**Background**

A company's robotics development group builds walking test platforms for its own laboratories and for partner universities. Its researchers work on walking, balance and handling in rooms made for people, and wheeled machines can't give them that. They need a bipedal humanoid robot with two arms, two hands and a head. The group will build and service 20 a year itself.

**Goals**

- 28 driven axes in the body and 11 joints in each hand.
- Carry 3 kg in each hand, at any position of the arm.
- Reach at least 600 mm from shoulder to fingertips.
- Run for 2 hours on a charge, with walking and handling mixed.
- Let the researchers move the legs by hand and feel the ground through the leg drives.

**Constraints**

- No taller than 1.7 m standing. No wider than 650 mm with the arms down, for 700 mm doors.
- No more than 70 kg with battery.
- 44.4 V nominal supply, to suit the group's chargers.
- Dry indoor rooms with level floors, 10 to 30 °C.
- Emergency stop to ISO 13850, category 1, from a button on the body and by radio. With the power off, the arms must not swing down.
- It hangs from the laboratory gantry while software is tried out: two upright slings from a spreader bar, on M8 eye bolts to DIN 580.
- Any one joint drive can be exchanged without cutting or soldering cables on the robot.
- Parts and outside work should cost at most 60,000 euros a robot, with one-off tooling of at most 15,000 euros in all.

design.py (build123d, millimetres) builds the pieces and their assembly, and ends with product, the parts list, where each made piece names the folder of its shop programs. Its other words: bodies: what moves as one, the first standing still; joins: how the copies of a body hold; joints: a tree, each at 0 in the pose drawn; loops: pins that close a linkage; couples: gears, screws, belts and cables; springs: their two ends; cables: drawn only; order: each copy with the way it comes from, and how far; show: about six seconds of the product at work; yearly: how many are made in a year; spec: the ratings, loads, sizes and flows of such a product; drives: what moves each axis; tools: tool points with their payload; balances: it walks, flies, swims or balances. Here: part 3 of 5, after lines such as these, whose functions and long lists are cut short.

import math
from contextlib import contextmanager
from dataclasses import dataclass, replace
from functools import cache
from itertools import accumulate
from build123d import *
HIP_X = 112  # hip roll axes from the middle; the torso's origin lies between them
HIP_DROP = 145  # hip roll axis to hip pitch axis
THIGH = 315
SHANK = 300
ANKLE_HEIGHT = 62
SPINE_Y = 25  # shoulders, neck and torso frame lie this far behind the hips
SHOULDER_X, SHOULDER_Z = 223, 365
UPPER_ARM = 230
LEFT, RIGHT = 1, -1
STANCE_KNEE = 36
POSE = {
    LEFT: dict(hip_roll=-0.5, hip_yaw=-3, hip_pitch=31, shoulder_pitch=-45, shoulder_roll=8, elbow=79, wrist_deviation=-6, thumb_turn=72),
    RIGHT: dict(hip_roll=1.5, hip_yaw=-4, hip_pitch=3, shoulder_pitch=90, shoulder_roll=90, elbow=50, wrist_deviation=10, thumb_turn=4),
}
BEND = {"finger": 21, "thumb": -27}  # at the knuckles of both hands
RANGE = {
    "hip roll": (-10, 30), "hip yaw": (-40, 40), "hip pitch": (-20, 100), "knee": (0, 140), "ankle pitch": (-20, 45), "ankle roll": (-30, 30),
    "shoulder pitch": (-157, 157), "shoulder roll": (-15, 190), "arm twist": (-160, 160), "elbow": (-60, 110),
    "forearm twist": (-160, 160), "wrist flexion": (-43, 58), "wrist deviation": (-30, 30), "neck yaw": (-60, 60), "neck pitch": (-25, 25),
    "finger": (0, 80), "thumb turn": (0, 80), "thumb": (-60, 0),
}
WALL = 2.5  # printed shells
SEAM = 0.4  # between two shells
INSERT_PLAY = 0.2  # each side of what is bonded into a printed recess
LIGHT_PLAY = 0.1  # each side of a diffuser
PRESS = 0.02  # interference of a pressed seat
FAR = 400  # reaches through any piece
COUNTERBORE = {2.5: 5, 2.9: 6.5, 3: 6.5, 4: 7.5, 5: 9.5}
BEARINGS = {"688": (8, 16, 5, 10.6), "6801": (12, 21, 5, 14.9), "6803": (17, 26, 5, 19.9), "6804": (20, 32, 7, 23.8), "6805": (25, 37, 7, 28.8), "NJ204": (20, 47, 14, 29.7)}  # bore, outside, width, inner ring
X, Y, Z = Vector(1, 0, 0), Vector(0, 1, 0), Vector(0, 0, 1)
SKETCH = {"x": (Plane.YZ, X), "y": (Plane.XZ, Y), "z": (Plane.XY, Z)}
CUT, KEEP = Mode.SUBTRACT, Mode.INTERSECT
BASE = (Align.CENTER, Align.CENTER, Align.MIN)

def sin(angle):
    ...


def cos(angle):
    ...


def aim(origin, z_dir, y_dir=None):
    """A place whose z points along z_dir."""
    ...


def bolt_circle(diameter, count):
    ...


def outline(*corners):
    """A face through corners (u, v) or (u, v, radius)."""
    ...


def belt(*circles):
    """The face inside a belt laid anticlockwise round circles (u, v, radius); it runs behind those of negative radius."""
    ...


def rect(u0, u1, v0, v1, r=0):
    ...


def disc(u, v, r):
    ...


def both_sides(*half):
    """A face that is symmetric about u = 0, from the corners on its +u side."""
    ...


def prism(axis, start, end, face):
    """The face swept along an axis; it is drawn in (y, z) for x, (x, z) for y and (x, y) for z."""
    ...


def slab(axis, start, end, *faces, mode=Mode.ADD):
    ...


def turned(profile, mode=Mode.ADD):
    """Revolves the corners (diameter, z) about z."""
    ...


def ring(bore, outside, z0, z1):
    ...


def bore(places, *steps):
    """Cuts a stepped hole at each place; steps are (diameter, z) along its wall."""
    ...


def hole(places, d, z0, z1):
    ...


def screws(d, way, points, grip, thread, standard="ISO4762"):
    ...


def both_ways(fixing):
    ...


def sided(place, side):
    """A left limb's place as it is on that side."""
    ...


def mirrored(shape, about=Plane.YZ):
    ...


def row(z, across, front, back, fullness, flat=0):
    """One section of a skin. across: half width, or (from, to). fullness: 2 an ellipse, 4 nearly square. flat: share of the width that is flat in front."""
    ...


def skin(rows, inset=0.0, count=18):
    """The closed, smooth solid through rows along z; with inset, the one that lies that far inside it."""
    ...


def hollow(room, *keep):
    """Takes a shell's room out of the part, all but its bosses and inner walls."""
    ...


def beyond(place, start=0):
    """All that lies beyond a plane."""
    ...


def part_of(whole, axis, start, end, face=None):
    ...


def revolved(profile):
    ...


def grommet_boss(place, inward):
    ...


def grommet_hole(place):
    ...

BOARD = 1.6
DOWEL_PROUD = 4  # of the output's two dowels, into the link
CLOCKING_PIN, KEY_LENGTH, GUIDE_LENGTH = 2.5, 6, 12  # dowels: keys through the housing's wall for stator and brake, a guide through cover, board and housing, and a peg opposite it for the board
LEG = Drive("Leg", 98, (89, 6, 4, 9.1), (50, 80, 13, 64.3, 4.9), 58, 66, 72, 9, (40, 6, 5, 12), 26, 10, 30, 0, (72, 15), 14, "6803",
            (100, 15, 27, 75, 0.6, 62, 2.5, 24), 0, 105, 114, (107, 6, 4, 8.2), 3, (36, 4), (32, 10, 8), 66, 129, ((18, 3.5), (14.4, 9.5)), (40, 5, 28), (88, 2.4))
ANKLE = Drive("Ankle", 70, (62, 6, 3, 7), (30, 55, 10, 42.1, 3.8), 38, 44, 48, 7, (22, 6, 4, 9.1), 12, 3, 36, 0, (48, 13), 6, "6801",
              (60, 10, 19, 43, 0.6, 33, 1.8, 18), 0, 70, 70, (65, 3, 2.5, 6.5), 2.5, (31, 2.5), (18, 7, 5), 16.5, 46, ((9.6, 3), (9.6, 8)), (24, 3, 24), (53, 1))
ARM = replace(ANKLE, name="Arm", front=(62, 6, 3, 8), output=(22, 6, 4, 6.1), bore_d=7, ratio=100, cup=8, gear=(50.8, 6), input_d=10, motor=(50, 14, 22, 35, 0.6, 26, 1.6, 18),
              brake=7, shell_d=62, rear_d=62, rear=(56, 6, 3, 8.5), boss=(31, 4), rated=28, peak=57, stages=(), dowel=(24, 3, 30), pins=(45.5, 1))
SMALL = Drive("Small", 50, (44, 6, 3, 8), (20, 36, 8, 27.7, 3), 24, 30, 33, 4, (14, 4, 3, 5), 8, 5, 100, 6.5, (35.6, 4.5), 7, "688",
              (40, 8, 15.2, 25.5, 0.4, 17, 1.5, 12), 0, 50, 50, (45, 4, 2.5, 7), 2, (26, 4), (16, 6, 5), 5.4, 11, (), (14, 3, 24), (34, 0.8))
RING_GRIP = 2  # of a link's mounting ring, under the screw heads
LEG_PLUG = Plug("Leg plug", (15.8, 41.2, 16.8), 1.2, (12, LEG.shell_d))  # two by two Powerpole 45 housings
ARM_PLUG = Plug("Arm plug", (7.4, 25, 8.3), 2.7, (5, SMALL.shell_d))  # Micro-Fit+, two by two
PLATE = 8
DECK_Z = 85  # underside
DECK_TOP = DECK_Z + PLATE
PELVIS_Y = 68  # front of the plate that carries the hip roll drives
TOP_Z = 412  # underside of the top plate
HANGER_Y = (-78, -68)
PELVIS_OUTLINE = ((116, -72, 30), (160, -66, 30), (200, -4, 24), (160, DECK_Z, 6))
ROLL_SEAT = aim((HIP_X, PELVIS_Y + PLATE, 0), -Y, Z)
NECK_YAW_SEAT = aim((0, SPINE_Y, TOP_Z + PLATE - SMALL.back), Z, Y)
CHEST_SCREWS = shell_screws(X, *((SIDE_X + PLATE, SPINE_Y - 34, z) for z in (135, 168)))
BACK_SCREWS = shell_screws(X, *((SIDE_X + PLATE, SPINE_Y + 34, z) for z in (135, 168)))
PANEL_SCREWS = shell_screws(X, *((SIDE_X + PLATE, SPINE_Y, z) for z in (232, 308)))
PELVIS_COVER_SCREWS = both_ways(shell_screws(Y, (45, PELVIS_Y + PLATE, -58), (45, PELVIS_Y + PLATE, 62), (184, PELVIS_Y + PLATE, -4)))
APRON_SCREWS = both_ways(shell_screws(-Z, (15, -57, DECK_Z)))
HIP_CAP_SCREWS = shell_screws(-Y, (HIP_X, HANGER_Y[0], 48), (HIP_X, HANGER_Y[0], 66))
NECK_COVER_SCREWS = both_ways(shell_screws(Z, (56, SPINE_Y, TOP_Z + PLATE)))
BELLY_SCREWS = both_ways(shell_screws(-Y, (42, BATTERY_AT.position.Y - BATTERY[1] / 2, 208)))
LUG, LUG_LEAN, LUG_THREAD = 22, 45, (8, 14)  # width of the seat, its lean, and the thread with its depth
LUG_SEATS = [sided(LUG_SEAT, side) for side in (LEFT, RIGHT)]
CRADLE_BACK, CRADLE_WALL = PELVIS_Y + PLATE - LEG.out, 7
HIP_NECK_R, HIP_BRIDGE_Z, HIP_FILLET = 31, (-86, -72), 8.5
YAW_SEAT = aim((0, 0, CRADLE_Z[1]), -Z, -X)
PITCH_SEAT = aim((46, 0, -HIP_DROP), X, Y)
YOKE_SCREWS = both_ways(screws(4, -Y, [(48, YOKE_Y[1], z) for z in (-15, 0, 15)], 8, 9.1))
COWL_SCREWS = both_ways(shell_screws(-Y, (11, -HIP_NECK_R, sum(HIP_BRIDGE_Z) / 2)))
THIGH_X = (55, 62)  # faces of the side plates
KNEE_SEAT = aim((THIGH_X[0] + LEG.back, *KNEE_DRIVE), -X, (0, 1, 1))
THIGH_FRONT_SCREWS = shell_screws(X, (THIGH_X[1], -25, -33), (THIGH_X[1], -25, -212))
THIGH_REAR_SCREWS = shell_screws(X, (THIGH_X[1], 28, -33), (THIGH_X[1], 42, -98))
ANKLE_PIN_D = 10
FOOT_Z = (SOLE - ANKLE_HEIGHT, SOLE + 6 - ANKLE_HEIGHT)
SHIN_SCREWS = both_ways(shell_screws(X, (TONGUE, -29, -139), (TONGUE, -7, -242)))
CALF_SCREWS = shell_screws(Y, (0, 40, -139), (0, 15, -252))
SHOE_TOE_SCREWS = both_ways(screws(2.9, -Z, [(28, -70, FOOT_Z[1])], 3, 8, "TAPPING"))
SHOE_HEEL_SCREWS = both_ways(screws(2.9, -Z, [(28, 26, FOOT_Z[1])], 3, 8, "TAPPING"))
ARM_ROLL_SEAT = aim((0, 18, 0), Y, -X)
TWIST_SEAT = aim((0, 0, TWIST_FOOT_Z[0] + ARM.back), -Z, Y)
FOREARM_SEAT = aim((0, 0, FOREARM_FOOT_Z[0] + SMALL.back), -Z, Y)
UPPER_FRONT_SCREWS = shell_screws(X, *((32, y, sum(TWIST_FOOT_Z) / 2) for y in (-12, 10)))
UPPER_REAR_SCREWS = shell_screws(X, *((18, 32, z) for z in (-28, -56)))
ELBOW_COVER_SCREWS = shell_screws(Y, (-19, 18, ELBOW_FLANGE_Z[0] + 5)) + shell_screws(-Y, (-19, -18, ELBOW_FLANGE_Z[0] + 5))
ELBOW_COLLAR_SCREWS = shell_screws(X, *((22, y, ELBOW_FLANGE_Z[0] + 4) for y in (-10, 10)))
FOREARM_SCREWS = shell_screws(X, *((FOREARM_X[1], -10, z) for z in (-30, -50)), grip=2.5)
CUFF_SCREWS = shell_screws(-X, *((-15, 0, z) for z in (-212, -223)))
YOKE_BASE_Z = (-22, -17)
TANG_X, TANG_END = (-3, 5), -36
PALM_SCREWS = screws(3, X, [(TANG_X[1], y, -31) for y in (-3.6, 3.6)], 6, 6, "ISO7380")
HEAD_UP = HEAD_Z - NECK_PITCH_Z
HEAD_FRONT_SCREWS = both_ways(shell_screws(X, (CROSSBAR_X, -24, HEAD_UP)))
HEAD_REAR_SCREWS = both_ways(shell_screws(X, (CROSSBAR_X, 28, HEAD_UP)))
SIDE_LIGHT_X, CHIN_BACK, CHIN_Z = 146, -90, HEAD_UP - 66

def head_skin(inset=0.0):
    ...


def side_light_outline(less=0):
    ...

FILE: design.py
def make_side_light():
    with BuildPart() as light:
        add(part_of(head_skin(-1.5), "x", SIDE_LIGHT_X, FAR, side_light_outline(INSERT_PLAY)))
        slab("x", SIDE_LIGHT_X, SIDE_LIGHT_X + 3, rect(-17, 19, HEAD_UP - 4, HEAD_UP + 4), mode=CUT)  # for its LED strip
        hole((HEAD_FRONT_SCREWS + HEAD_REAR_SCREWS).places[::2], 3, 0, FAR)  # for the key: the shells' screws stay captive behind it
    return light.part


def make_led_strip():
    with BuildPart() as strip:
        Box(6, 32, 2.5, align=BASE)
    return strip.part


# ---------------------------------------------------------------- Torso
TORSO_ROWS = (row(88, 149, -88, 128, 3, 0.4), row(125, 156, -106, 140, 2.9, 0.42), row(175, 163, -121, 149, 2.8, 0.44), row(235, 167, -128, 154, 2.7, 0.42), row(320, 168, -118, 153, 2.7, 0.38),
              row(392, 167, -103, 143, 2.7, 0.38), row(418, 160, -95, 135, 2.8, 0.38), row(438, 133, -84, 123, 2.6, 0.34), row(452, 107, -72, 110, 2.4, 0.26), row(466, 80, -58, 94, 2.3, 0.2))
NECK_ROWS = (row(434, 126, -85, 122, 2.3), row(446, 105, -72, 109, 2.3), row(456, 86, -58, 97, 2.2), row(472, 63, -39, 81, 2.1), row(494, 49, -26, 72, 2), row(512, 43, -19, 68, 2), row(530, 42, -17, 67, 2))
NECKLINE = Pos(0, 10, 449) * Rot(6, 0, 0)
APRON_ROWS = (row(6, 58, -76, -40, 3), row(14, 70, -83, -34, 3.2), row(40, 77, -90, -30, 4), row(96, 78, -94, -30, 5))
TORSO_RIM = DECK_TOP + 1
BELLY_OUTLINE = ((FAR, 0), (FAR, 104), (144, 104, 10), (80, 246, 30))
BELLY_BEVEL = (5, 1.3)  # of the chest's edge round the panel: wide and deep
COLLAR_RIM, COLLAR_RISE = 4, 5  # wall and slope of the rim round the neck cover's foot
GRIP_Z = (164, 220)
COLLAR_BACK, COLLAR_Z = -36, 449
HIP_CAP_Y, HIP_CAP_R, HIP_CAP_TOP = (-92, -68.5), 32, 68
FAN, FAN_DEPTH = 60, 15
FANS_AT = [aim((x, 140, 264), -Y, Z) for x in (-52, 52)]
FAN_SCREWS = screws(2.9, Z, [(x, x, 0) for x in (-25, 25)], FAN_DEPTH, 7.6, "TAPPING")
PANEL_GROMMET = aim((159, 64, 298), (40, 20, -24))  # where the arm's cable leaves
STOP_AT = aim((0, 143, 372), Y, Z)
CONTROLS = {"Main switch": aim((-54, 138, 372), Y, Z), "Reset button": aim((54, 138, 372), Y, Z), "Charge socket": aim((0, 148, 204), Y, Z)}  # in 22 mm panel holes


def panel_outline(more=0):
    return rect(SPINE_Y - 62 - more, SPINE_Y + 62 + more, 184 - more, 420 + more, 52 + more)


def grip_recess(more=0):
    """The battery panel's hand grip: deep at the top, running out below."""
    front = both_sides((73 + more, GRIP_Z[0] - 10), (66 + more, GRIP_Z[1] + more, 16 + more))
    return prism("y", -FAR, 0, front) & prism("x", -FAR, FAR, outline((-200, GRIP_Z[0] - 8), (-126 + more, GRIP_Z[0] - 8), (-102 + more, 196 - more, 10), (-102 + more, 250), (-200, 250)))


def hip_cap_outline(x, more=0):
    return belt((x, 0, HIP_CAP_R + more), (x, HIP_CAP_TOP, HIP_CAP_R + more))


def collar_rim():
    """It runs out at the collar light, and rises toward the back."""
    foot = (skin(NECK_ROWS, 0.0, 12) & beyond(NECKLINE)).faces().sort_by(Axis.Z)[0].outer_wire().moved(NECKLINE.inverse())
    wall = prism("z", -1, 20, Face(foot.offset_2d(2 * SEAM + COLLAR_RIM), [foot.offset_2d(2 * SEAM)]))
    return (wall - beyond(Pos(0, -66, 0) * Rot(COLLAR_RISE, 0, 0))).moved(NECKLINE)


@cache
def torso_shell():
    outside = both_ways(CHEST_SCREWS + BACK_SCREWS + PANEL_SCREWS) + BELLY_SCREWS
    fans = FAN_SCREWS.at(*FANS_AT)
    pads = [Solid.make_cylinder(24 if place is STOP_AT else 18, 30).moved(place * Pos(0, 0, -2)) for place in (STOP_AT, *CONTROLS.values())]
    with BuildPart() as shell:
        add(skin(TORSO_ROWS))
        hollow(skin(TORSO_ROWS, WALL), beyond(NECKLINE, -WALL), grip_recess(WALL), *outside.bosses(), *fans.bosses(-30), *pads)
        add([prism("z", -10, 10, rect(*[-LUG / 2 - 1, LUG / 2 + 1] * 2, 1)).moved(place) for place in LUG_SEATS], mode=CUT)  # for the lifting lugs
        add([grip_recess(), beyond(NECKLINE), prism("z", 0, TORSO_RIM, rect(-FAR, FAR, -FAR, FAR))], mode=CUT)
        add(collar_rim())
        slab("z", 435, 470, rect(-72, 72, SPINE_Y - 50, SPINE_Y + 50, 44), mode=CUT)  # for the neck
        slab("y", -FAR, HIP_CAP_Y[1] + 1, *(hip_cap_outline(side * HIP_X, 1) for side in (LEFT, RIGHT)), mode=CUT)
        outside.clear(70)
        fans.tapped()
    return shell.part


def torso_half(start, end):
    add(part_of(torso_shell(), "y", start, end))
    slab("x", -FAR, FAR, panel_outline(SEAM), mode=CUT)


def make_chest_shell():
    with BuildPart() as chest:
        torso_half(-FAR, SPINE_Y - SEAM / 2)
        slab("y", -FAR, -30, both_sides(*BELLY_OUTLINE).translate((0, SEAM)), mode=CUT)
        outside = chest.faces().sort_by(SortBy.AREA)[-1]
        chamfer([edge for edge in outside.edges() if edge.center().Y < -30 and 110 < edge.center().Z < BELLY_OUTLINE[-1][1] + 1], *BELLY_BEVEL, reference=outside)
    return chest.part


def make_belly_panel():
    return part_of(torso_shell(), "y", -FAR, -30 - SEAM, both_sides(*BELLY_OUTLINE).translate((0, -SEAM)))


def make_back_cover():
    with BuildPart() as cover:
        torso_half(SPINE_Y + SEAM / 2, FAR)
        for x in (place.position.X for place in FANS_AT):  # outlets behind the fans, inlets below
            slab("y", 100, FAR, *(rect(x - 19, x + 19, z - 2, z + 2, 1.9) for z in (*range(240, 289, 8), *range(130, 163, 8))), mode=CUT)
        bore([STOP_AT], (22.3, -10), (22.3, 0), (43, 0), (43, 30))  # 22 mm panel hole
        bore(CONTROLS.values(), (22.3, -10), (22.3, 0), (31, 0), (31, 30))
    return cover.part


def make_left_side_panel():
    with BuildPart() as panel:
        add(part_of(torso_shell(), "x", 0, FAR, panel_outline()))
        add(grommet_boss(PANEL_GROMMET, 4) & skin(TORSO_ROWS, WALL / 2))
        grommet_hole(PANEL_GROMMET)
        slab("x", 0, FAR, disc(SPINE_Y, SHOULDER_Z, 20), mode=CUT)  # for the shoulder
    return panel.part


def make_right_side_panel():
    return mirrored(make_left_side_panel())


def make_apron():
    """The belly panel's lower part, between the hip caps."""
    with BuildPart() as apron:
        add(skin(APRON_ROWS, 0.0, 10))
        hollow(skin(APRON_ROWS, WALL, 10))
        slab("y", HANGER_Y[1] - 1, FAR, rect(-FAR, FAR, -FAR, FAR), mode=CUT)
        slab("z", DECK_TOP - 0.3, FAR, rect(-FAR, FAR, -FAR, FAR), mode=CUT)
        slab("z", DECK_Z - 3, DECK_Z, rect(-22, 22, -92, -51, 1))
        APRON_SCREWS.clear()
    return apron.part


def collar_outline(less=0):
    return belt((-64, COLLAR_Z, 3.5 - less), (64, COLLAR_Z, 3.5 - less))


def make_neck_cover():
    with BuildPart() as cover:
        add(skin(NECK_ROWS, 0.0, 12))
        add([beyond(NECKLINE * Rot(180, 0, 0), -SEAM), beyond(Pos(0, 0, 524))], mode=CUT)
        hollow(skin(NECK_ROWS, WALL, 12), *NECK_COVER_SCREWS.bosses(90))
        add(NECK_COVER_SCREWS.bosses(36))
        slab("y", -FAR, COLLAR_BACK, collar_outline(), mode=CUT)
        NECK_COVER_SCREWS.clear(90)
    return cover.part


def make_collar_light():
    return part_of(skin(NECK_ROWS, -0.6, 12), "y", -FAR, COLLAR_BACK, collar_outline(LIGHT_PLAY))


def make_pelvis_cover():
    front, back = PELVIS_Y + PLATE, 168
    inner = both_sides(*((x - WALL * (x > 150), z - math.copysign(WALL, z) * (abs(z) > 10), r - WALL) for x, z, r in PELVIS_OUTLINE))
    with BuildPart() as cover:
        slab("y", front, back, both_sides(*PELVIS_OUTLINE))
        chamfer(cover.edges().group_by(Axis.Y)[-1], 5)
        room = prism("y", front, back - WALL, inner)
        hollow(room.chamfer(3, None, room.edges().group_by(Axis.Y)[-1]), *PELVIS_COVER_SCREWS.bosses(100), *(prism("y", front, back, rect(x - 8, x + 8, z0, z1)) for x, z0, z1 in ((-194, -6, -2), (194, -6, -2))))
        slab("z", DECK_Z - 5, FAR, rect(-80, 80, 0, 120, 6), mode=CUT)  # for the leg cables, under the deck
        slab("y", back - 5, FAR, *(rect(x - 26, x + 26, z - 2, z + 2, 1.9) for x in (-HIP_X, HIP_X) for z in range(-24, 25, 12)), mode=CUT)  # vents
        PELVIS_COVER_SCREWS.clear(100)
    return cover.part


def hip_lens_outline(less=0):
    return belt((HIP_X, 48, 21 - less), (HIP_X, 68, 21 - less))


def make_hip_cap():
    with BuildPart() as cap:
        slab("y", *HIP_CAP_Y, hip_cap_outline(HIP_X))
        fillet(cap.edges().group_by(Axis.Y)[0], 6)
        hollow(prism("y", HIP_CAP_Y[0] + 5, HIP_CAP_Y[1], hip_cap_outline(HIP_X, -WALL)), *HIP_CAP_SCREWS.bosses())
        slab("y", -FAR, HIP_CAP_Y[0] + 2, hip_lens_outline(), disc(HIP_X, 0, 20), mode=CUT)
        HIP_CAP_SCREWS.clear(20)
    return cap.part

def make_hip_lens():
    with BuildPart() as lens:
        slab("y", HIP_CAP_Y[0] - 1, HIP_CAP_Y[0] + 2, hip_lens_outline(INSERT_PLAY))
        fillet(lens.edges().group_by(Axis.Y)[0], 1)
        hole(HIP_CAP_SCREWS.places, 3, 0, FAR)  # for the key: the cap's screws stay captive behind it
    return lens.part


HIP_DISC = [(0, 0), (39.5, 0), (39.5, 2.5), (36.6, 3.5), (0, 3.5)]


def make_hip_disc():
    return revolved(HIP_DISC)


def make_fan():
    with BuildPart() as fan:
        slab("z", 0, FAN_DEPTH, rect(-FAN / 2, FAN / 2, -FAN / 2, FAN / 2, 4))
        slab("z", 0, FAN_DEPTH, disc(0, 0, 28.5), mode=CUT)
        slab("z", 0, FAN_DEPTH - 1, disc(0, 0, 14.5))
        with Locations((0, 0, 6)), PolarLocations(21, 7), Locations(Rot(35, 0, 0)):
            Box(14.4, 13, 1)
        with Locations((0, 0, 1.2)), PolarLocations(21.5, 3):
            Box(16, 2.4, 2.4)
        hole([Pos(x, y) for x in (-25, 25) for y in (-25, 25)], 4.3, 0, FAN_DEPTH)
    return fan.part


def make_stop_button():
    return revolved([(0, -47), (21, -47), (21, -13), (22, -13), (22, 0), (29.5, 0), (29.5, 11), (20, 11), (20, 20), (40, 20), (40, 32), (30, 38), (0, 39)])


def make_panel_nut():
    return revolved(ring(22, 29, -7, -2))


def panel_part(depth, *front):
    return revolved([(0, -depth), (21, -depth), (21, -13), (22, -13), (22, 0), (28, 0), (28, 3), *front])


def make_main_switch():
    with BuildPart() as switch:
        add(panel_part(36, (20, 3), (20, 6), (0, 6)))
        slab("z", 6, 16, rect(-3, 3, -9, 9, 2))
    return switch.part


def make_reset_button():
    return panel_part(36, (20, 3), (20, 1.5), (18, 1.5), (18, 3), (0, 3))


def make_charge_socket():
    with BuildPart() as socket:
        add(panel_part(24, (17, 3), (17, -2), (0, -2)))
        hole(bolt_circle(8, 3), 2.5, 0, -12)
    return socket.part


# ---------------------------------------------------------------- Thigh, shank and shoe
THIGH_ROWS = (row(-318, 67, -82, 52, 3.2, 0.6), row(-280, 72, -100, 72, 3, 0.56), row(-236, 76, -109, 90, 2.8, 0.52), row(-190, 79, -108, 102, 2.85, 0.52), row(-130, 80, -103, 110, 2.9, 0.55),
              row(-55, 78, -95, 110, 2.9, 0.62), row(0, 75, -88, 100, 3.2, 0.7), row(40, 71, -72, 82, 3.6, 0.7), row(62, 68, -50, 58, 4, 0.7), row(72, 66, -24, 32, 4, 0.7))
SHANK_ROWS = (row(-280, 34, -32, 56, 3, 0.5), row(-250, 44, -42, 69, 3, 0.5), row(-200, 56, -51, 73, 3.1, 0.5), row(-150, 59, -56, 72, 3.2, 0.5), row(-100, 59, -56, 69, 3.3, 0.52),
              row(-65, 57, -54, 56, 3.2, 0.55), row(-30, 53, -48, 34, 3, 0.55))
SHOE_ROWS = (row(-64, 49, -148, 70, 2.9), row(-52, 51, -150, 73, 2.9), row(-40, 50, -145, 74, 2.9), row(-27, 48, -122, 74, 2.9), row(-12, 45, -80, 73, 2.9), row(3, 42, -42, 72, 2.9), row(16, 39, -14, 70, 2.9), row(26, 35, 4, 66, 2.9))
THIGH_SPLIT, SHANK_SPLIT, SHOE_SPLIT = 8, 4, 8
KNEE_FACET = aim((0, -110, -224), (0, -cos(29), -sin(29)))
HIP_FACET = ((-FAR, -67), (-100, -67), (-80, -50, 20), (-66, 10, 100), (-40, 56, 40), (-8, 80), (-FAR, 80))
SHIN_FACET = aim((0, -56, -110), (0, -cos(31), sin(31)))
SHIN_NOTCH = ((23, -90, 15), (47, -30))
SOLE_LINE = ((-FAR, -100), (FAR, -100), (FAR, -32), (40, -32, 60), (-40, -52, 120), (-FAR, -52))
HEEL_DIP = ((14, 19), (28, 12.5, 30), (56, 12.5, 20), (68, 19))  # in the shoe's collar: the ankle rods lean out over it at full roll
COWL_R, COWL_HALF, COWL_FLANK = 63, 37, (45.5, 3)  # the drum; the raised flank on each side of it: its outer face, and its height


def guard_outline(inset=0):
    return both_sides((56 - inset, inset - 100, 3), (38 - inset, -13 - inset, 18 - inset))


def crown_outline(inset=0):
    return both_sides((21 - inset, inset - 98, 9), (32 - inset, -25 - inset, 12))


def calf_room(more=0):
    """The hollow in the back of the thigh, in which the calf lies when the knee is fully bent."""
    channel = prism("x", -61 - more, 61 + more, outline((-FAR, 0), (74.5 + more, 0), (74.5 + more, -FAR), (-FAR, -FAR)))
    channel = channel.fillet(32 + more, channel.edges().filter_by(Axis.Z).group_by(Axis.Y)[-1])
    return channel.moved(Pos(0, 0, -THIGH) * Rot(RANGE["knee"][1], 0, 0))


@cache
def thigh_shell():
    fixings, brow = both_ways(THIGH_FRONT_SCREWS + THIGH_REAR_SCREWS), prism("x", -FAR, FAR, outline(*HIP_FACET))
    with BuildPart() as shell:
        add(skin(THIGH_ROWS))
        hollow(skin(THIGH_ROWS, WALL), calf_room(WALL) & prism("z", -168, 0, rect(-FAR, FAR, -FAR, FAR)), beyond(KNEE_FACET, -WALL), brow.translate((0, WALL, -WALL / 2)), *fixings.bosses())
        add([calf_room() & prism("y", THIGH_SPLIT, FAR, rect(-FAR, FAR, -FAR, 0)), beyond(KNEE_FACET), brow], mode=CUT)
        slab("x", -FAR, FAR, outline((-150, -FAR), (150, -FAR), (150, -190), (50, -266, 80), (-150, -348)), mode=CUT)  # slanted lower edge
        add([prism("y", -FAR, 0, both_sides((56.5, -53, 16), (56.5, 100))), prism("y", 0, FAR, both_sides((56.5, 36, 16), (56.5, 100)))], mode=CUT)  # hip window
        fixings.clear(40)
    return shell.part


def make_thigh_front():
    with BuildPart() as front:
        add(part_of(thigh_shell(), "y", -FAR, THIGH_SPLIT - SEAM / 2))
        add(prism("z", -WALL - 1, 1, both_sides((53, -112), (33, -18, 13))).moved(KNEE_FACET), mode=CUT)  # behind the guard
    return front.part


def make_thigh_back():
    return part_of(thigh_shell(), "y", THIGH_SPLIT + SEAM / 2, FAR)


def make_knee_guard():
    with BuildPart() as guard:
        loft([guard_outline(), Pos(0, 0, 12) * crown_outline()], ruled=True)
        loft([guard_outline(7), Pos(0, 0, 12 - WALL) * crown_outline(2)], ruled=True, mode=CUT)
    return guard.part


def make_hip_cowl():
    """The vented black drum in the thigh's window; about the hip's centre."""
    centre, (half, rise) = (0, -HIP_DROP), COWL_FLANK
    with BuildPart() as cowl:
        slab("x", -half, half, disc(*centre, COWL_R + rise))
        slab("x", -COWL_HALF, COWL_HALF, disc(*centre, FAR) - disc(*centre, COWL_R), mode=CUT)
        slab("x", -half, half, disc(*centre, COWL_R - WALL), mode=CUT)
        slab("x", -half, half, outline((-HIP_NECK_R, 0), (-FAR, 0), (-FAR, -HIP_DROP - 16), (-HIP_NECK_R, -HIP_DROP - 16)), mode=KEEP)
        slab("x", -half, half, rect(-HIP_NECK_R - 3, -HIP_NECK_R, -HIP_DROP + 52.5, HIP_BRIDGE_Z[1]))
        vents = [aim((x, *centre), (0, -cos(a), sin(a))) for k, a in enumerate(range(-6, 25, 6)) for x in range(-15 + 5 * (k % 2), 16, 10)]
        hole(vents, 4, COWL_R - 5, COWL_R + 1)
        COWL_SCREWS.clear()
    return cowl.part


@cache
def shank_shell():
    with BuildPart() as shell:
        add(skin(SHANK_ROWS))
        hollow(skin(SHANK_ROWS, WALL), beyond(SHIN_FACET, -WALL), *(SHIN_SCREWS + CALF_SCREWS).bosses())
        slab("x", -FAR, FAR, outline((-100, -36), (-6, -36, 10), (100, -130), (100, -238), (6, -268, 60), (-100, -236)), mode=KEEP)
        add(beyond(SHIN_FACET), mode=CUT)
        slab("y", -FAR, 0, both_sides(*SHIN_NOTCH), both_sides((26, -300), (20, -242, 12)), mode=CUT)
        (SHIN_SCREWS + CALF_SCREWS).clear(60)
    return shell.part


def make_shin_shell():
    return part_of(shank_shell(), "y", -FAR, SHANK_SPLIT - SEAM / 2)


def make_calf_shell():
    return part_of(shank_shell(), "y", SHANK_SPLIT + SEAM / 2, FAR)


@cache
def shoe_shell():
    fixings = (SHOE_TOE_SCREWS, SHOE_HEEL_SCREWS)
    lugs = [prism("z", FOOT_Z[1], -28, rect(*sorted((math.copysign(23, p.X), math.copysign(FAR, p.X))), p.Y - 5, p.Y + 5, 4)) for p in (q.position for f in fixings for q in f.places)]
    with BuildPart() as shell:
        add(skin(SHOE_ROWS))
        hollow(skin(SHOE_ROWS, 2.0), *lugs)
        slab("z", FOOT_Z[0], 17, rect(-FAR, FAR, -FAR, FAR), mode=KEEP)
        slab("z", -18, FAR, both_sides((21, -56, 8), (26, -22, 30), (35, 22, 30), (35, 63, 16)), mode=CUT)  # for the ankle and the rods
        for fixing in fixings:
            fixing.tapped()
    return shell.part


def shoe_upper(start, end):
    lugs = [prism("z", FOOT_Z[1], 0, rect(-43, 43, y - 6, y + 6)) for y in (f.places[0].position.Y for f in (SHOE_TOE_SCREWS, SHOE_HEEL_SCREWS))]
    with BuildPart() as upper:
        add(part_of(shoe_shell(), "y", start, end))
        add(prism("x", -FAR, FAR, outline(*SOLE_LINE)).cut(*lugs), mode=CUT)
    return upper.part


def make_shoe_toe():
    return shoe_upper(-FAR, SHOE_SPLIT - SEAM / 2)


def make_shoe_heel():
    with BuildPart() as heel:
        add(shoe_upper(SHOE_SPLIT + SEAM / 2, FAR))
        slab("x", -FAR, FAR, outline(*HEEL_DIP), mode=CUT)
    return heel.part


def make_sole_rim():
    with BuildPart() as rim:
        add(skin(SHOE_ROWS))
        hollow(skin(SHOE_ROWS, 2.0))
        slab("x", -FAR, FAR, outline(*SOLE_LINE).translate((0, -SEAM)), mode=KEEP)
        slab("z", -FAR, FOOT_Z[0], rect(-FAR, FAR, -FAR, FAR), mode=CUT)
    return rim.part


# ---------------------------------------------------------------- Arm shells (left arm)
BARREL_R = 41
UPPER_ARM_ROWS = (row(-170, 43, -46, 44, 2.8), row(-130, 43, -48, 45, 2.9), row(-85, 43, -52, 47, 3.2), row(-48, BARREL_R, -64, 56, 3.6), row(-20, BARREL_R, -65, 61, 4),
                  *(row(BARREL_R * sin(a), BARREL_R * cos(a), -65, 62 - a / 12, 4) for a in (0, 20, 40, 60, 78)))
FOREARM_ROWS = (row(-296, 44, -44, 44, 2.2), row(-250, 46, -46, 46, 2.2), row(-200, 47, -47, 47, 2.3), row(-130, 48, -47, 47, 2.5), row(-80, 47, -46, 46, 2.8), row(-30, 46, -44, 44, 3))
UPPER_ARM_END, UPPER_ARM_SPLIT, CUFF_Z = -158, 21, -205
ELBOW_DISC_R, ELBOW_DISC_X = 46, (-52, -30)
LOBE_X, LOBE_R, LOBE_END = (28, 57), 36, -68
CUFF_END, CUFF_SLANT = -254, 25
BAND_X = -46  # the flat on the inner side of the upper arm
ARM_GROMMET = TWIST_SEAT * aim((0, 46, ARM.board_z + BOARD + ARM.boot[1] / 2), Y)  # in line with the twist drive's leads
INLAY_AT = Pos(BAND_X + 4, 0, -112)
INLAY_SCREWS = screws(2.9, -X, [(0, -14, z) for z in (-15, 15)], 1.5, 8.6, "TAPPING")


def inlay_outline(more=0):
    return outline((14 + more, 41 + more, 4 + more), (4 - more / 2, 41 + more, 4 + more), (-7 - more, 27 + more / 2, 5 + more),
                   (-7 - more, -27 - more / 2, 5 + more), (4 - more / 2, -41 - more, 4 + more), (14 + more, -41 - more, 4 + more))


def inlay_flange(more=0):
    return rect(-18 - more, 15.5 + more, -42.5 - more, 42.5 + more, 6)


def make_arm_inlay():
    """The dark lid of the opening over the twist drive; it is set in from inside the shell and screwed on from outside."""
    with BuildPart() as inlay:
        slab("x", -3.5, 0, inlay_outline())
        slab("x", 0, 1.5, inlay_flange())
        slab("x", 0, INLAY_SCREWS.thread, *(disc(place.position.Y, place.position.Z, 3.5) for place in INLAY_SCREWS.places))
        INLAY_SCREWS.tapped()
    return inlay.part


def edged(axis, start, end, face, radius, at_end=True):
    """A pad with its outer edge rounded."""
    pad = prism(axis, start, end, face)
    return pad.fillet(radius, pad.edges().group_by(Axis(Vector(), SKETCH[axis][1]))[-1 if at_end else 0])


@cache
def upper_arm_shell():
    slot_start, slot_end = 180 - RANGE["shoulder roll"][0] + 32, 180 - RANGE["shoulder roll"][1] - 45
    with BuildPart() as shell:
        add(skin(UPPER_ARM_ROWS, 0.0, 22))
        add(edged("x", BAND_X, BAND_X + 10, rect(-22, 18, UPPER_ARM_END - 8, -56, 12), 2.5, False))  # flat band that runs into the elbow disc
        hollow(skin(UPPER_ARM_ROWS, WALL, 22), *UPPER_FRONT_SCREWS.bosses(), *UPPER_REAR_SCREWS.bosses(), grommet_boss(ARM_GROMMET, 3))
        slab("z", -FAR, UPPER_ARM_END, rect(-FAR, FAR, -FAR, FAR), mode=CUT)
        slab("x", -FAR, FAR, outline((-72, -56), (-22, 26, 30), (-22, 60), (-100, 60), (-100, -56)), mode=CUT)  # lays the roll drive bare
        slab("y", -FAR, 0, disc(0, 0, 36.5), mode=CUT)
        slab("y", 15.5, 26.5, outline((0, 0), *((80 * cos(a), 80 * sin(a)) for a in (slot_end, 0, 70, 130, 180, slot_start))), mode=CUT)  # the bracket's slot
        grommet_hole(ARM_GROMMET)
        (UPPER_FRONT_SCREWS + UPPER_REAR_SCREWS).clear(40)
        add([prism("x", -10, 0, inlay_outline(0.25)).moved(INLAY_AT), prism("x", 0, 10, inlay_flange(0.25)).moved(INLAY_AT)], mode=CUT)
        INLAY_SCREWS.at(INLAY_AT).clear(10)
    return shell.part


def make_left_upper_arm_front():
    return part_of(upper_arm_shell(), "y", -FAR, UPPER_ARM_SPLIT - SEAM / 2)


def make_left_upper_arm_back():
    return part_of(upper_arm_shell(), "y", UPPER_ARM_SPLIT + SEAM / 2, FAR)


def make_right_upper_arm_front():
    return mirrored(make_left_upper_arm_front())


def make_right_upper_arm_back():
    return mirrored(make_left_upper_arm_back())


SHOULDER_CAP_AT = ARM_ROLL_SEAT * Pos(0, 0, ARM.back)


def make_shoulder_cap():
    with BuildPart() as cap:
        turned([(0, -11), (33, -11), (33, -9.5), (42, -9.5), (42, -11), (54, -10), (ARM.front_d, -4), (ARM.front_d, 34), (ARM.shell_d + 0.35, 34), (ARM.shell_d + 0.35, -3.5), (54, -7), (ARM.boss[0], -7), (ARM.boss[0] - 4, -9), (0, -9)])
        slab("z", 3, 40, rect(-ARM.boot[0] / 2 - 1, ARM.boot[0] / 2 + 1, 0, FAR), mode=CUT)  # for the leads' potting
    return cap.part


SHOULDER_RING = ring(33.5, 41.5, -11.5, -9.5)


def make_shoulder_ring():
    return revolved(SHOULDER_RING)


def elbow_disc_outline(more=0):
    neck, blend = 23 + more, 22 - more
    return belt((0, -UPPER_ARM, ELBOW_DISC_R + more), (neck + blend, -178, -blend), (neck, UPPER_ARM_END + 10 + more, 0), (-neck, UPPER_ARM_END + 10 + more, 0), (-neck - blend, -178, -blend))


def elbow_outline(more=0):
    return rect(-43 - more, 43 + more, -45 - more, 45 + more, 34 + more)


@cache
def elbow_shell():
    with BuildPart() as shell:
        slab("z", -200, UPPER_ARM_END, elbow_outline())
        add(edged("x", *ELBOW_DISC_X, elbow_disc_outline(), 3, False))
        room = prism("z", -FAR, 0, elbow_outline(-WALL)).fuse(prism("x", ELBOW_DISC_X[0] + 1.6, ELBOW_DISC_X[1] + 1, elbow_disc_outline(-WALL)))
        hollow(room, *ELBOW_COVER_SCREWS.bosses(), *ELBOW_COLLAR_SCREWS.bosses())
        slab("z", UPPER_ARM_END - 1, FAR, rect(-FAR, FAR, -FAR, FAR), mode=CUT)
        slab("x", ELBOW_DISC_X[1] - 4, FAR, both_sides((FAR, -FAR), (FAR, -164), (42, -164), (14, -186, 14)), mode=CUT)  # room for the forearm
        ELBOW_COVER_SCREWS.clear(40)
        ELBOW_COLLAR_SCREWS.clear(40)
    return shell.part


def make_elbow_cover():
    return part_of(elbow_shell(), "x", -FAR, -SEAM / 2)


def make_elbow_collar():
    return part_of(elbow_shell(), "x", SEAM / 2, FAR)


def lobe_outline(more=0):
    return belt((0, 0, LOBE_R + more), (0, LOBE_END, LOBE_R - 4 + more))


def make_forearm_half():
    """Front half on the left arm, back half on the right."""
    with BuildPart() as shell:
        add(skin(FOREARM_ROWS))
        slab("y", -FAR, FAR, outline((-100, -FAR), (100, -FAR), (100, -34), (30, -34), (6, -54, 20), (-100, -54)), mode=KEEP)
        add(edged("x", *LOBE_X, lobe_outline(), 9))
        hollow(skin(FOREARM_ROWS, WALL) & prism("z", -FAR, -36, rect(-FAR, FAR, -FAR, FAR)))
        hollow(edged("x", LOBE_X[0] - 5, LOBE_X[1] - 3.5, lobe_outline(-WALL + 1), 6), *FOREARM_SCREWS.bosses())
        slab("x", LOBE_X[1] - 1.5, FAR, lobe_outline(-12), mode=CUT)  # for the inlay
        slab("x", -FAR, 38, disc(0, 0, 41), mode=CUT)  # clears the elbow drive
        slab("z", -FAR, CUFF_Z + SEAM, rect(-FAR, FAR, -FAR, FAR), mode=CUT)
        slab("y", -SEAM / 2, FAR, rect(-FAR, FAR, -FAR, FAR), mode=CUT)
        FOREARM_SCREWS.clear(20)
    return shell.part


def make_forearm_other_half():
    return mirrored(make_forearm_half(), Plane.XZ)


def make_elbow_inlay():
    with BuildPart() as inlay:
        slab("x", LOBE_X[1] - 1.5, LOBE_X[1] + 0.5, lobe_outline(-12 - INSERT_PLAY))
        hole(FOREARM_SCREWS.at(Location(), Pos(0, 20, 0)).places, COUNTERBORE[FOREARM_SCREWS.d], 0, FAR)  # for the shells' screws
    return inlay.part


def make_cuff():
    end = Pos(0, 0, CUFF_END) * Rot(0, 180 + CUFF_SLANT, 0)
    with BuildPart() as cuff:
        add(skin(FOREARM_ROWS))
        add(beyond(end), mode=CUT)
        hollow(skin(FOREARM_ROWS, WALL), beyond(end, -WALL), *CUFF_SCREWS.bosses())
        slab("z", CUFF_Z - SEAM, FAR, rect(-FAR, FAR, -FAR, FAR), mode=CUT)
        slab("z", -FAR, -231, belt((-4, 0, 31), (9, 0, 32)), mode=CUT)  # for the wrist
        CUFF_SCREWS.clear(60)
    return cuff.part


# ---------------------------------------------------------------- Hand (left), about the wrist; its back faces +x and the thumb points forward
PALM_ROWS = (row(-102, (-11, 13), -41, 41, 4.5), row(-85, (-14, 16), -43, 43, 3.8), row(-62, (-16, 18), -41, 41, 3.2), row(-40, (-15, 19), -34, 33, 2.8), row(-20, (-14, 19), -22, 22, 2.6))
PALM_END, PALM_SPLIT = -99.5, 8
KNUCKLES = {name: Pos(1, y, -108) for name, y in (("index", -30), ("middle", -10), ("ring", 10), ("little", 30))}
PHALANX, SHORT_PHALANX, FINGER_TIP = 38, 30, 38
FINGER_HALF, FINGER_R = 8.5, 8
FINGER_PIN_D, FINGER_PIN = 3, 16  # the knurls' crests stand 0.15 higher and bite into nylon and hub; the pins are drawn plain
END_KNURL = 3  # a tip turns on its pin's smooth shank: only the end that goes in last is knurled, and it stays in the phalanx's cheek
TENDON_RATIO = 1.2  # the gear head's nose to the tip's hub
TENDON_Y, TENDON_WAY = 1.5, (5.5, 2.3)  # the tendon lies at +y, in a way of these half sizes
# A torsion spring round the tip's hub opens it: 0.127 N mm a degree, wound 50 degrees when the tip is straight. That is 6.3 N mm against the 1.3 of the tip's weight, and 18.5 when curled
SPRING_WIRE, SPRING_R, SPRING_Y, SPRING_LEGS = 0.5, 3.2, (-3.9, -1.3), (12, 7.5)  # wire, mean radius, the coil's ends, and the legs in phalanx and tip
SPRING_BOSS, SPRING_PRESS = 2.6, 0.15  # radius inside the coil; the legs are drawn so far into their seats
MICRO = (5.5, 4.5, 31)  # finger gear motor: half thickness, half width, length from its output axis
THUMB_AT = Pos(-12, -34, -42)
THUMB_MOTOR_AT = THUMB_AT * aim((0, 0, 0), (0.35, 0.94, 0), Z)
THUMB_KNUCKLE = aim((0, -19, -22.5), Z, X)
HAND_BOARD_AT = aim((-9, 4, -63.5), X, Y)


def micro_room(place):
    """A gear motor's pocket, with a groove beside it for the touch pad's lead and one in which the tendon is knotted and bonded."""
    x, y = MICRO[0] + INSERT_PLAY, MICRO[1] + INSERT_PLAY
    tendon = [(x, -2.3), (x + 1.4, -2.3), (x + 1.4, 2.3), (x, 2.3)]
    return prism("z", -MICRO[0], MICRO[2], outline((x, -y), *tendon, (x, y), (-x, y), (-x, 0.6), (-x - 1, 0.6), (-x - 1, -0.6), (-x, -0.6), (-x, -y))).moved(place)


@cache
def hand_body():
    with BuildPart() as hand:
        add(skin(PALM_ROWS, 0.0, 10))
        slab("z", PALM_END, YOKE_BASE_Z[0], rect(-FAR, FAR, -FAR, FAR), mode=KEEP)
        slab("x", -9, 12, rect(-31, 32, -78, -53, 4), mode=CUT)  # room for the board and the leads
        slab("x", TANG_X[0] - 0.2, TANG_X[1], rect(-7.2, 7.2, TANG_END - 0.5, 0), mode=CUT)
        slab("x", TANG_X[0] - 1.6, TANG_X[1] + 1.6, rect(-7.2, 7.2, YOKE_BASE_Z[0] - 1.6, 0), mode=CUT)  # clears the tang's root
        add([micro_room(place) for place in (*KNUCKLES.values(), THUMB_MOTOR_AT)], mode=CUT)
        thumb = THUMB_AT.position
        slab("z", thumb.Z - 16, thumb.Z + 13, outline((thumb.X + 12, -60), (thumb.X + 10, thumb.Y + 9, 6), (-40, thumb.Y + 12), (-40, -60)), mode=CUT)  # the thumb's notch
        slab("x", -3, PALM_SPLIT + 1, rect(10, 15, -56, 0), rect(-14, -10, -56, -44), mode=CUT)  # for the cables
        PALM_SCREWS.clear(20)
    return hand.part


def make_left_palm():
    return part_of(hand_body(), "x", -FAR, PALM_SPLIT)


def make_left_hand_back():
    return part_of(hand_body(), "x", PALM_SPLIT, FAR)


def make_right_palm():
    return mirrored(make_left_palm())


def make_right_hand_back():
    return mirrored(make_left_hand_back())


def make_hand_board():
    with BuildPart() as board:
        slab("z", 0, BOARD, rect(-9, 9, -25, 25, 2))
        slab("z", BOARD, BOARD + 2, *(rect(-3, 3, y - 2.5, y + 2.5) for y in range(-20, 21, 8)))
    return board.part


def make_finger_motor():
    with BuildPart() as case:
        slab("y", -MICRO[1], MICRO[1], belt((0, 0, MICRO[0]), (MICRO[0], MICRO[2], 0), (-MICRO[0], MICRO[2], 0)))
        hole([aim((0, 0, 0), Y)], 6.05, -FAR, FAR)
    return case.part


def make_finger_motor_output():
    with BuildPart() as hub:
        slab("y", -MICRO[1] - 0.1, MICRO[1] + 0.1, disc(0, 0, 3))
        hole([aim((0, 0, 0), Y)], FINGER_PIN_D - PRESS, -FAR, FAR)
    return hub.part


def phalanx(length):
    with BuildPart() as link:
        slab("y", -FINGER_HALF, FINGER_HALF, belt((0, 0, FINGER_R), (0, -length, FINGER_R - 0.7)))
        fillet(link.edges().group_by(Axis.Y)[0] + link.edges().group_by(Axis.Y)[-1], 3)
        slab("x", -FAR, FAR, rect(-4.8, 4.8, -7.5, FAR), rect(-4.3, 4.3, -FAR, 7.5 - length), mode=CUT)
        slab("z", -length, 0, rect(-TENDON_WAY[0], TENDON_WAY[0], -TENDON_WAY[1], TENDON_WAY[1]), mode=CUT)  # the spring's leg bears on its back wall
        hole([aim((0, 0, z), Y) for z in (0, -length)], FINGER_PIN_D - PRESS, -FAR, FAR)
    return link.part


def make_phalanx():
    return phalanx(PHALANX)


def make_short_phalanx():
    return phalanx(SHORT_PHALANX)


def make_finger_tip():
    with BuildPart() as tip:
        slab("y", -8, 8, belt((0, -15, 7), (0, 6 - FINGER_TIP, 6)))
        fillet(tip.edges().group_by(Axis.Y)[0] + tip.edges().group_by(Axis.Y)[-1], 4)
        slab("y", -4, 4, belt((0, 0, MICRO[0] / TENDON_RATIO), (0, -13, 5.5)))
        slab("x", -FAR, -5, rect(-4, 4, -32, -18), rect(-0.6, 0.6, -18, 0), mode=CUT)  # for the touch pad and its lead
        hub = MICRO[0] / TENDON_RATIO
        slab("y", TENDON_Y - 0.7, TENDON_Y + 0.7, rect(-FAR, FAR, -hub - 1.4, 0) - disc(0, 0, hub - 0.05), mode=CUT)  # the tendon wraps the hub here, and is knotted at the back
        pocket = disc(0, 0, hub + 0.5) + rect(SPRING_R - 1, SPRING_R + SPRING_WIRE / 2 - SPRING_PRESS, -SPRING_LEGS[1] - 0.3, 0)
        slab("y", -FINGER_HALF, SPRING_Y[1] + 0.2, pocket - disc(0, 0, SPRING_BOSS), mode=CUT)  # for the spring
        hole([aim((0, 0, 0), Y)], FINGER_PIN_D + 0.25, -FAR, FAR)
    return tip.part


def curl(digit):
    return (BEND[digit] - RANGE[digit][0]) * TENDON_RATIO


def make_tip_spring(digit):
    wire, (long, short) = SPRING_WIRE / 2, SPRING_LEGS
    lean = math.degrees(math.asin((TENDON_WAY[0] + SPRING_PRESS - wire) / math.hypot(long, SPRING_R)) - math.atan2(SPRING_R, long))
    with BuildPart() as spring:
        slab("y", *SPRING_Y, disc(0, 0, SPRING_R + wire + 0.02) - disc(0, 0, SPRING_R - wire - 0.02))
        for turn, y, way, length in ((lean, SPRING_Y[1] - wire - 0.02, Z, long), (curl(digit), SPRING_Y[0] + wire + 0.02, -Z, short)):
            with Locations(Rot(0, turn, 0) * aim((SPRING_R, y, 0), way)):
                Cylinder(wire, length, align=BASE)
    return spring.part


def make_touch_pad():
    with BuildPart() as pad:
        slab("x", -7.2, -5, rect(-3.8, 3.8, -31.8, -18.2, 2))
    return pad.part


def make_thumb_base():
    centre = THUMB_KNUCKLE.position
    with BuildPart() as base:
        slab("z", centre.Z + 8.5, 11, rect(-8.5, 8.5, centre.Y - 8.5, centre.Y + 8.5, 5))
        fillet(base.edges().group_by(Axis.Z)[-1], 2)
        for z in (4.8, -8.5):
            slab("z", z, z + 3.7, belt((0, 0, 6), (0, centre.Y + 3, 7)))
        add(micro_room(THUMB_KNUCKLE), mode=CUT)
        hole([aim((0, centre.Y, -12.5), Y)], 2.5, 0, FAR)  # for the motor's lead
        hole([Location()], FINGER_PIN_D - PRESS, -FAR, FAR)
    return base.part


# ---------------------------------------------------------------- Links, joints and steps of assembly
PLACES, BODIES = {}, {"torso": []}
JOINS, JOINTS, LOOPS, COUPLES, DRIVES, TOOLS, CABLES = [], [], [], [], [], [], []
MODULES, SPRINGS = [], []
HERE = Location()
KEY_PIN, GUIDE_PIN = (f"Hardened dowel {CLOCKING_PIN}x{length}" for length in (KEY_LENGTH, GUIDE_LENGTH))
SIDES = {LEFT: "left", RIGHT: "right"}


def xyz(vector):
    return [round(c, 5) for c in vector]


def heading(place, way):
    return xyz((place * Pos(Vector(way))).position - place.position)


def turned_round(side):
    """A left limb's piece that is the same in front and behind serves the right limb, turned round."""
    return Rot(0, 0, 90 - 90 * side)


@dataclass
class Link:
    name: str
    frame: Location

    def point(self, at):
        return xyz((self.frame * Pos(Vector(at))).position)

    def carry(self, name, kind, at, axis, place, **more):
        JOINTS.append({"name": name, "type": kind, "on": self.name, "moves": name, "at": self.point(at), "axis": heading(self.frame, axis), **more})
        return Link(name, self.frame * place)

    def hinge(self, name, at, axis, angle=0, limits=None):
        more = {"range": [round(limit - angle, 1) for limit in limits]} if limits else {}
        return self.carry(name, "hinge", at, axis, Pos(Vector(at)) * Location((0, 0, 0), tuple(axis), angle), **more)

    def put(self, name, place=HERE):
        PLACES.setdefault(name, []).append(self.frame * place)
        copy = f"{name}-{len(PLACES[name])}"
        BODIES.setdefault(self.name, []).append(copy)
        return copy


class Group:
    """What is built aside and then put on as one."""

    def __init__(self, name):
        self.name, self.steps = name, []

    def step(self, copies, place, way, travel):
        self.steps.append({"put": copies, "from": heading(place, way), "travel": travel})
        return copies

    def then(self, place, way, travel):
        """A further straight move, further out, of what was put last."""
        step = self.steps[-1]
        step["path"] = [xyz(Vector(step.pop("from")) * step.pop("travel")), xyz(Vector(heading(place, way)) * travel)]

    def fit(self, link, name, place=HERE, way=Z, travel=60, **joins):
        """Puts a piece on from a way in its own frame; joins are kind=other copy."""
        copy = link.put(name, place)
        self.step([copy], link.frame * place, way, travel)
        JOINS.extend([copy, other, kind] for kind, other in joins.items())
        return copy

    def bearing(self, size, place, outer_link, inner_link, way, travel=30, end_play=0):
        rings = [outer_link.put(f"Bearing {size} outer ring", place), inner_link.put(f"Bearing {size} inner ring", inner_link.frame.inverse() * outer_link.frame * place * Pos(0, 0, end_play))]
        return self.step(rings, outer_link.frame * place, way, travel)

    def screw(self, link, fixing, travel=0):
        ways = {}
        for place in fixing.places:
            head = place * Pos(0, 0, fixing.grip)
            ways.setdefault(tuple(heading(link.frame * head, Z)), []).append(link.put(f"Screw {fixing.screw}", head))
        for way, copies in ways.items():
            self.step(copies, HERE, way, travel or float(fixing.screw.split("x")[-1]) + 6)

    def take(self, group, place, way, travel):
        self.steps.append({"group": group.name, "steps": group.steps})
        self.step([f"@{group.name}"], place, way, travel)


def on_side(fixing, side):
    return replace(fixing, places=[sided(place, side) for place in fixing.places])


def module(m, parent, place, child, hub, axis, speed, drives=None, gain=1, **more):
    """A joint module on the bench, for its seat on the parent and its hub on the child, which turns about the parent's axis."""
    name, size = m.name, "Arm" if m is ANKLE else m.name
    unit, spinning, back, output = (Group(f"{child.name} {part}") for part in ("drive", "rotor", "cover", "output"))
    spin = parent.carry(f"{child.name} rotor", "hinge", place.position, axis, HERE)
    at = parent.frame * place

    housing = unit.fit(parent, f"{name} motor housing", place)
    front_outer, front_inner = unit.bearing(m.bearing, place * Pos(0, 0, m.motor_front), parent, spin, -Z, 60)
    unit.fit(parent, KEY_PIN, place * m.stator_key, Z, 12, press=housing)
    iron, _ = unit.step([parent.put(f"{name} stator", place), parent.put(f"{name} windings", place)], at, -Z, 60)
    shaft = spinning.fit(spin, f"{name} rotor shaft", place)
    magnets = spinning.fit(spin, f"{name} rotor", place, -Z, 50, glue=shaft)
    if m.brake:
        spinning.fit(spin, "Brake hub", place, -Z, 30, glue=shaft)
    unit.take(spinning, at, -Z, 80)
    if m.brake:
        unit.fit(parent, "Brake spacer", place, -Z, 30, glue=housing)
        unit.fit(parent, KEY_PIN, place * m.brake_key, Z, 12, press=housing)
        brake, _ = unit.step([parent.put("Brake body", place), spin.put("Brake disc", place)], at, -Z, 40)
        JOINS.append([brake, housing, "glue"])
    unit.fit(spin, f"{name} encoder ring", place, -Z, 30, glue=shaft)
    lid = back.fit(parent, f"{name} cover", place)
    rear_outer, rear_inner = back.bearing(m.bearing, place * Pos(0, 0, m.board_z - BEARINGS[m.bearing][2]), parent, spin, Z)
    JOINS.extend([pin, lid, "press"] for pin in back.step([parent.put(GUIDE_PIN, place * m.guide()), parent.put(KEY_PIN, place * m.peg)], at, Z, 20))
    board = back.fit(parent, f"{name} driver board", place * Pos(0, 0, m.board_z), Z, 20, glue=lid)
    unit.take(back, at, -Z, 40)
    boot = parent.put(f"{name} potting", place)
    unit.steps.append({"put": [boot], "in_place": "poured"})
    JOINS.extend([boot, other, "glue"] for other in (board, housing))

    # The output is pressed together by itself, on an anvil that reaches through the open cup to the flexspline's boss, or between the planets to their carrier. It then slides into the reducer.
    output.fit(parent, f"{name} gear housing", place)
    _, race = output.step([parent.put(f"{size} roller outer ring", place), child.put(f"{size} roller inner ring", hub)], at, Z, 30)
    flange = output.fit(child, f"{name} flange", hub, Z, 30, press=race)
    if m.cup:
        output.fit(child, f"{name} clamp disc", hub, -Z, 30)
    driven = output.fit(child, f"{name} gear output", hub, -Z, 30, press=flange if m.cup else race)
    _, pin_d, pin_length = m.dowel
    kind, tight_in = ("Diamond pin", [flange]) if m is LEG else ("Hardened dowel", [flange, driven])  # a diamond's ridges point along the radius
    dowels = output.step([child.put(f"{kind} {pin_d}x{pin_length}", hub * p * Pos(0, 0, m.out + DOWEL_PROUD - pin_length)) for p in m.dowels], at, Z, 40)
    JOINS.extend([pin, other, "press"] for pin in dowels for other in tight_in)
    _, driving = unit.step([parent.put(f"{name} gear ring", place), spin.put(f"{name} gear input", place)], at, Z, 40)
    unit.take(output, at, Z, 40)
    sleeve = unit.fit(child, f"{name} sleeve", hub, Z, 20 - m.sleeve_end, glue=flange)
    head, magnet = unit.step([parent.put(f"{name} output encoder", place), child.put(f"{name} output magnet", hub)], at, -Z, 20)
    JOINS.extend([[head, lid, "glue"], [magnet, sleeve, "glue"]])
    MODULES.append((m, parent, place))
    cap = unit.fit(parent, f"{size} cap", place, Z, 30)
    unit.fit(parent, f"{size} seal", place, Z, 30, press=cap)
    unit.screw(parent, m.closing_screws().at(place))

    # The flats carry the torque to reducer and brake; retaining compound takes up their play.
    JOINS.extend([[iron, housing, "glue"], [driving, shaft, "glue"], [front_outer, housing, "press"], [front_inner, shaft, "press"], [rear_outer, lid, "press"], [rear_inner, shaft, "glue"]])
    COUPLES.append({"follows": spin.name, "drive": child.name, "ratio": -m.ratio if m.cup else m.ratio, "between": [driving, driven], "unit": True})
    DRIVES.append({"joint": (drives or child).name, "by": [iron, magnets], "rated": round(gain * m.rated, 1), "peak": round(gain * m.peak, 1), "speed": speed, "brake": bool(m.brake), **more})
    return unit


def mount(steps, m, parent, place, unit, rear=0, travel=40):
    """Bolts a module on: by its front to a ring, or by its cover to a wall that is `rear` thick."""
    if rear:
        unit.screw(parent, m.front_screws(0).at(place))
        steps.take(unit, parent.frame * place, Z, travel)
        steps.screw(parent, m.rear_screws(rear).at(place))
    else:
        unit.screw(parent, m.rear_screws(0).at(place))
        steps.take(unit, parent.frame * place, -Z, travel)
        steps.screw(parent, m.front_screws(RING_GRIP).at(place))


def last(name):
    return f"{name}-{len(PLACES[name])}"

# The plug at which each drive's chain is parted from the one before, as it lies in the left limb
PLUGS = {
    "hip yaw": (LEG_PLUG, aim((35, PELVIS_Y + 5, -10), Y, Z)),
    "hip pitch": (LEG_PLUG, PITCH_SEAT * LEG_PLUG.beside(LEG, -1, 6)),
    "knee": (LEG_PLUG, KNEE_SEAT * LEG_PLUG.beside(LEG, -1, 6)),
    "upper ankle": (ARM_PLUG, aim((THIGH_X[0], -14, -204), -X, Y)),
    "lower ankle": (ARM_PLUG, aim((0, -40, -126), -Y, X)),
    "shoulder roll": (ARM_PLUG, aim((52, SPINE_Y - 36, TOP_Z), -Z, -X)),
    "elbow": (ARM_PLUG, aim((0, ARM_ROLL_SEAT.position.Y + ARM.out + 3, -50), -Y, X)),
    "forearm twist": (ARM_PLUG, FOREARM_SEAT * ARM_PLUG.beside(SMALL, 1, 8)),
    "hand": (ARM_PLUG, aim((-11, 0, -172), X, -Z)),
    "neck pitch": (ARM_PLUG, NECK_YAW_SEAT * ARM_PLUG.beside(SMALL, 0, 8)),
}


def plug(steps, link, side, name, onto):
    kind, place = PLUGS[name]
    steps.fit(link, kind.name, sided(place, side), Z, 8, glue=onto)


def bush(steps, link, d, length, place, into):
    steps.fit(link, f"Bush {d}x{length}", place, Z, 20, press=into)


def flanged_bush(steps, link, length, place, into, travel=20):
    return steps.fit(link, f"Flanged bush {ANKLE_PIN_D}x{length}", place, Z, travel, press=into)


def dowel(steps, link, d, length, centre, way, into, kind="Dowel"):
    return steps.fit(link, f"{kind} {d}x{length}", aim(centre, way) * Pos(0, 0, -length / 2), Z, length + 10, press=into)


def with_grommet(link, name, place):
    steps = Group(name.lower())
    shell = steps.fit(link, name)
    steps.fit(link, "Grommet", place, Z, 20, press=shell)
    return steps


def solve(function, low, high):
    """Where the function passes through zero."""
    for _ in range(30):
        middle = (low + high) / 2
        low, high = (middle, high) if (function(middle) > 0) == (function(low) > 0) else (low, middle)
    return low


def ankle_drop(side, knee):
    pose = POSE[side]
    hip = Rot(0, -side * pose["hip_roll"], 0) * Rot(0, 0, side * pose["hip_yaw"]) * Pos(0, 0, -HIP_DROP) * Rot(-pose["hip_pitch"], 0, 0)
    return -(hip * Pos(0, 0, -THIGH) * Rot(knee, 0, 0) * Pos(0, 0, -SHANK)).position.Z


LEG_DROP = ankle_drop(RIGHT, STANCE_KNEE)
KNEE = {LEFT: solve(lambda knee: ankle_drop(LEFT, knee) - LEG_DROP, POSE[LEFT]["hip_pitch"], 90), RIGHT: STANCE_KNEE}
TORSO = Link("torso", Pos(0, 0, ANKLE_HEIGHT + LEG_DROP))
LINKS, FINGERS = {}, {}


def limb_joint(parent, side, name, at, axis, angle=0):
    LINKS[side, name] = parent.hinge(f"{SIDES[side]} {name}", at, axis, angle, RANGE[name])
    return LINKS[side, name]


def fit_hip(steps, side):
    cradle = limb_joint(TORSO, side, "hip roll", (side * HIP_X, 0, 0), -Y * side, POSE[side]["hip_roll"])
    bracket = limb_joint(cradle, side, "hip yaw", (0, 0, 0), Z * side, POSE[side]["hip_yaw"])
    roll, yaw = sided(ROLL_SEAT, side), sided(YAW_SEAT, side)
    hub = Pos(-side * HIP_X, 0, 0) * roll
    mount(steps, LEG, TORSO, roll, module(LEG, TORSO, roll, cradle, hub, -Y * side, 240))
    steps.fit(cradle, "Hip cradle", way=-Y)
    steps.screw(cradle, LEG.output_screws(CRADLE_WALL).at(hub))
    mount(steps, LEG, cradle, yaw, module(LEG, cradle, yaw, bracket, yaw, Z * side, 240), travel=80)
    steps.fit(cradle, "Hip yoke", way=-Y)
    steps.screw(cradle, YOKE_SCREWS)
    plug(steps, TORSO, side, "hip yaw", last("Pelvis plate"))
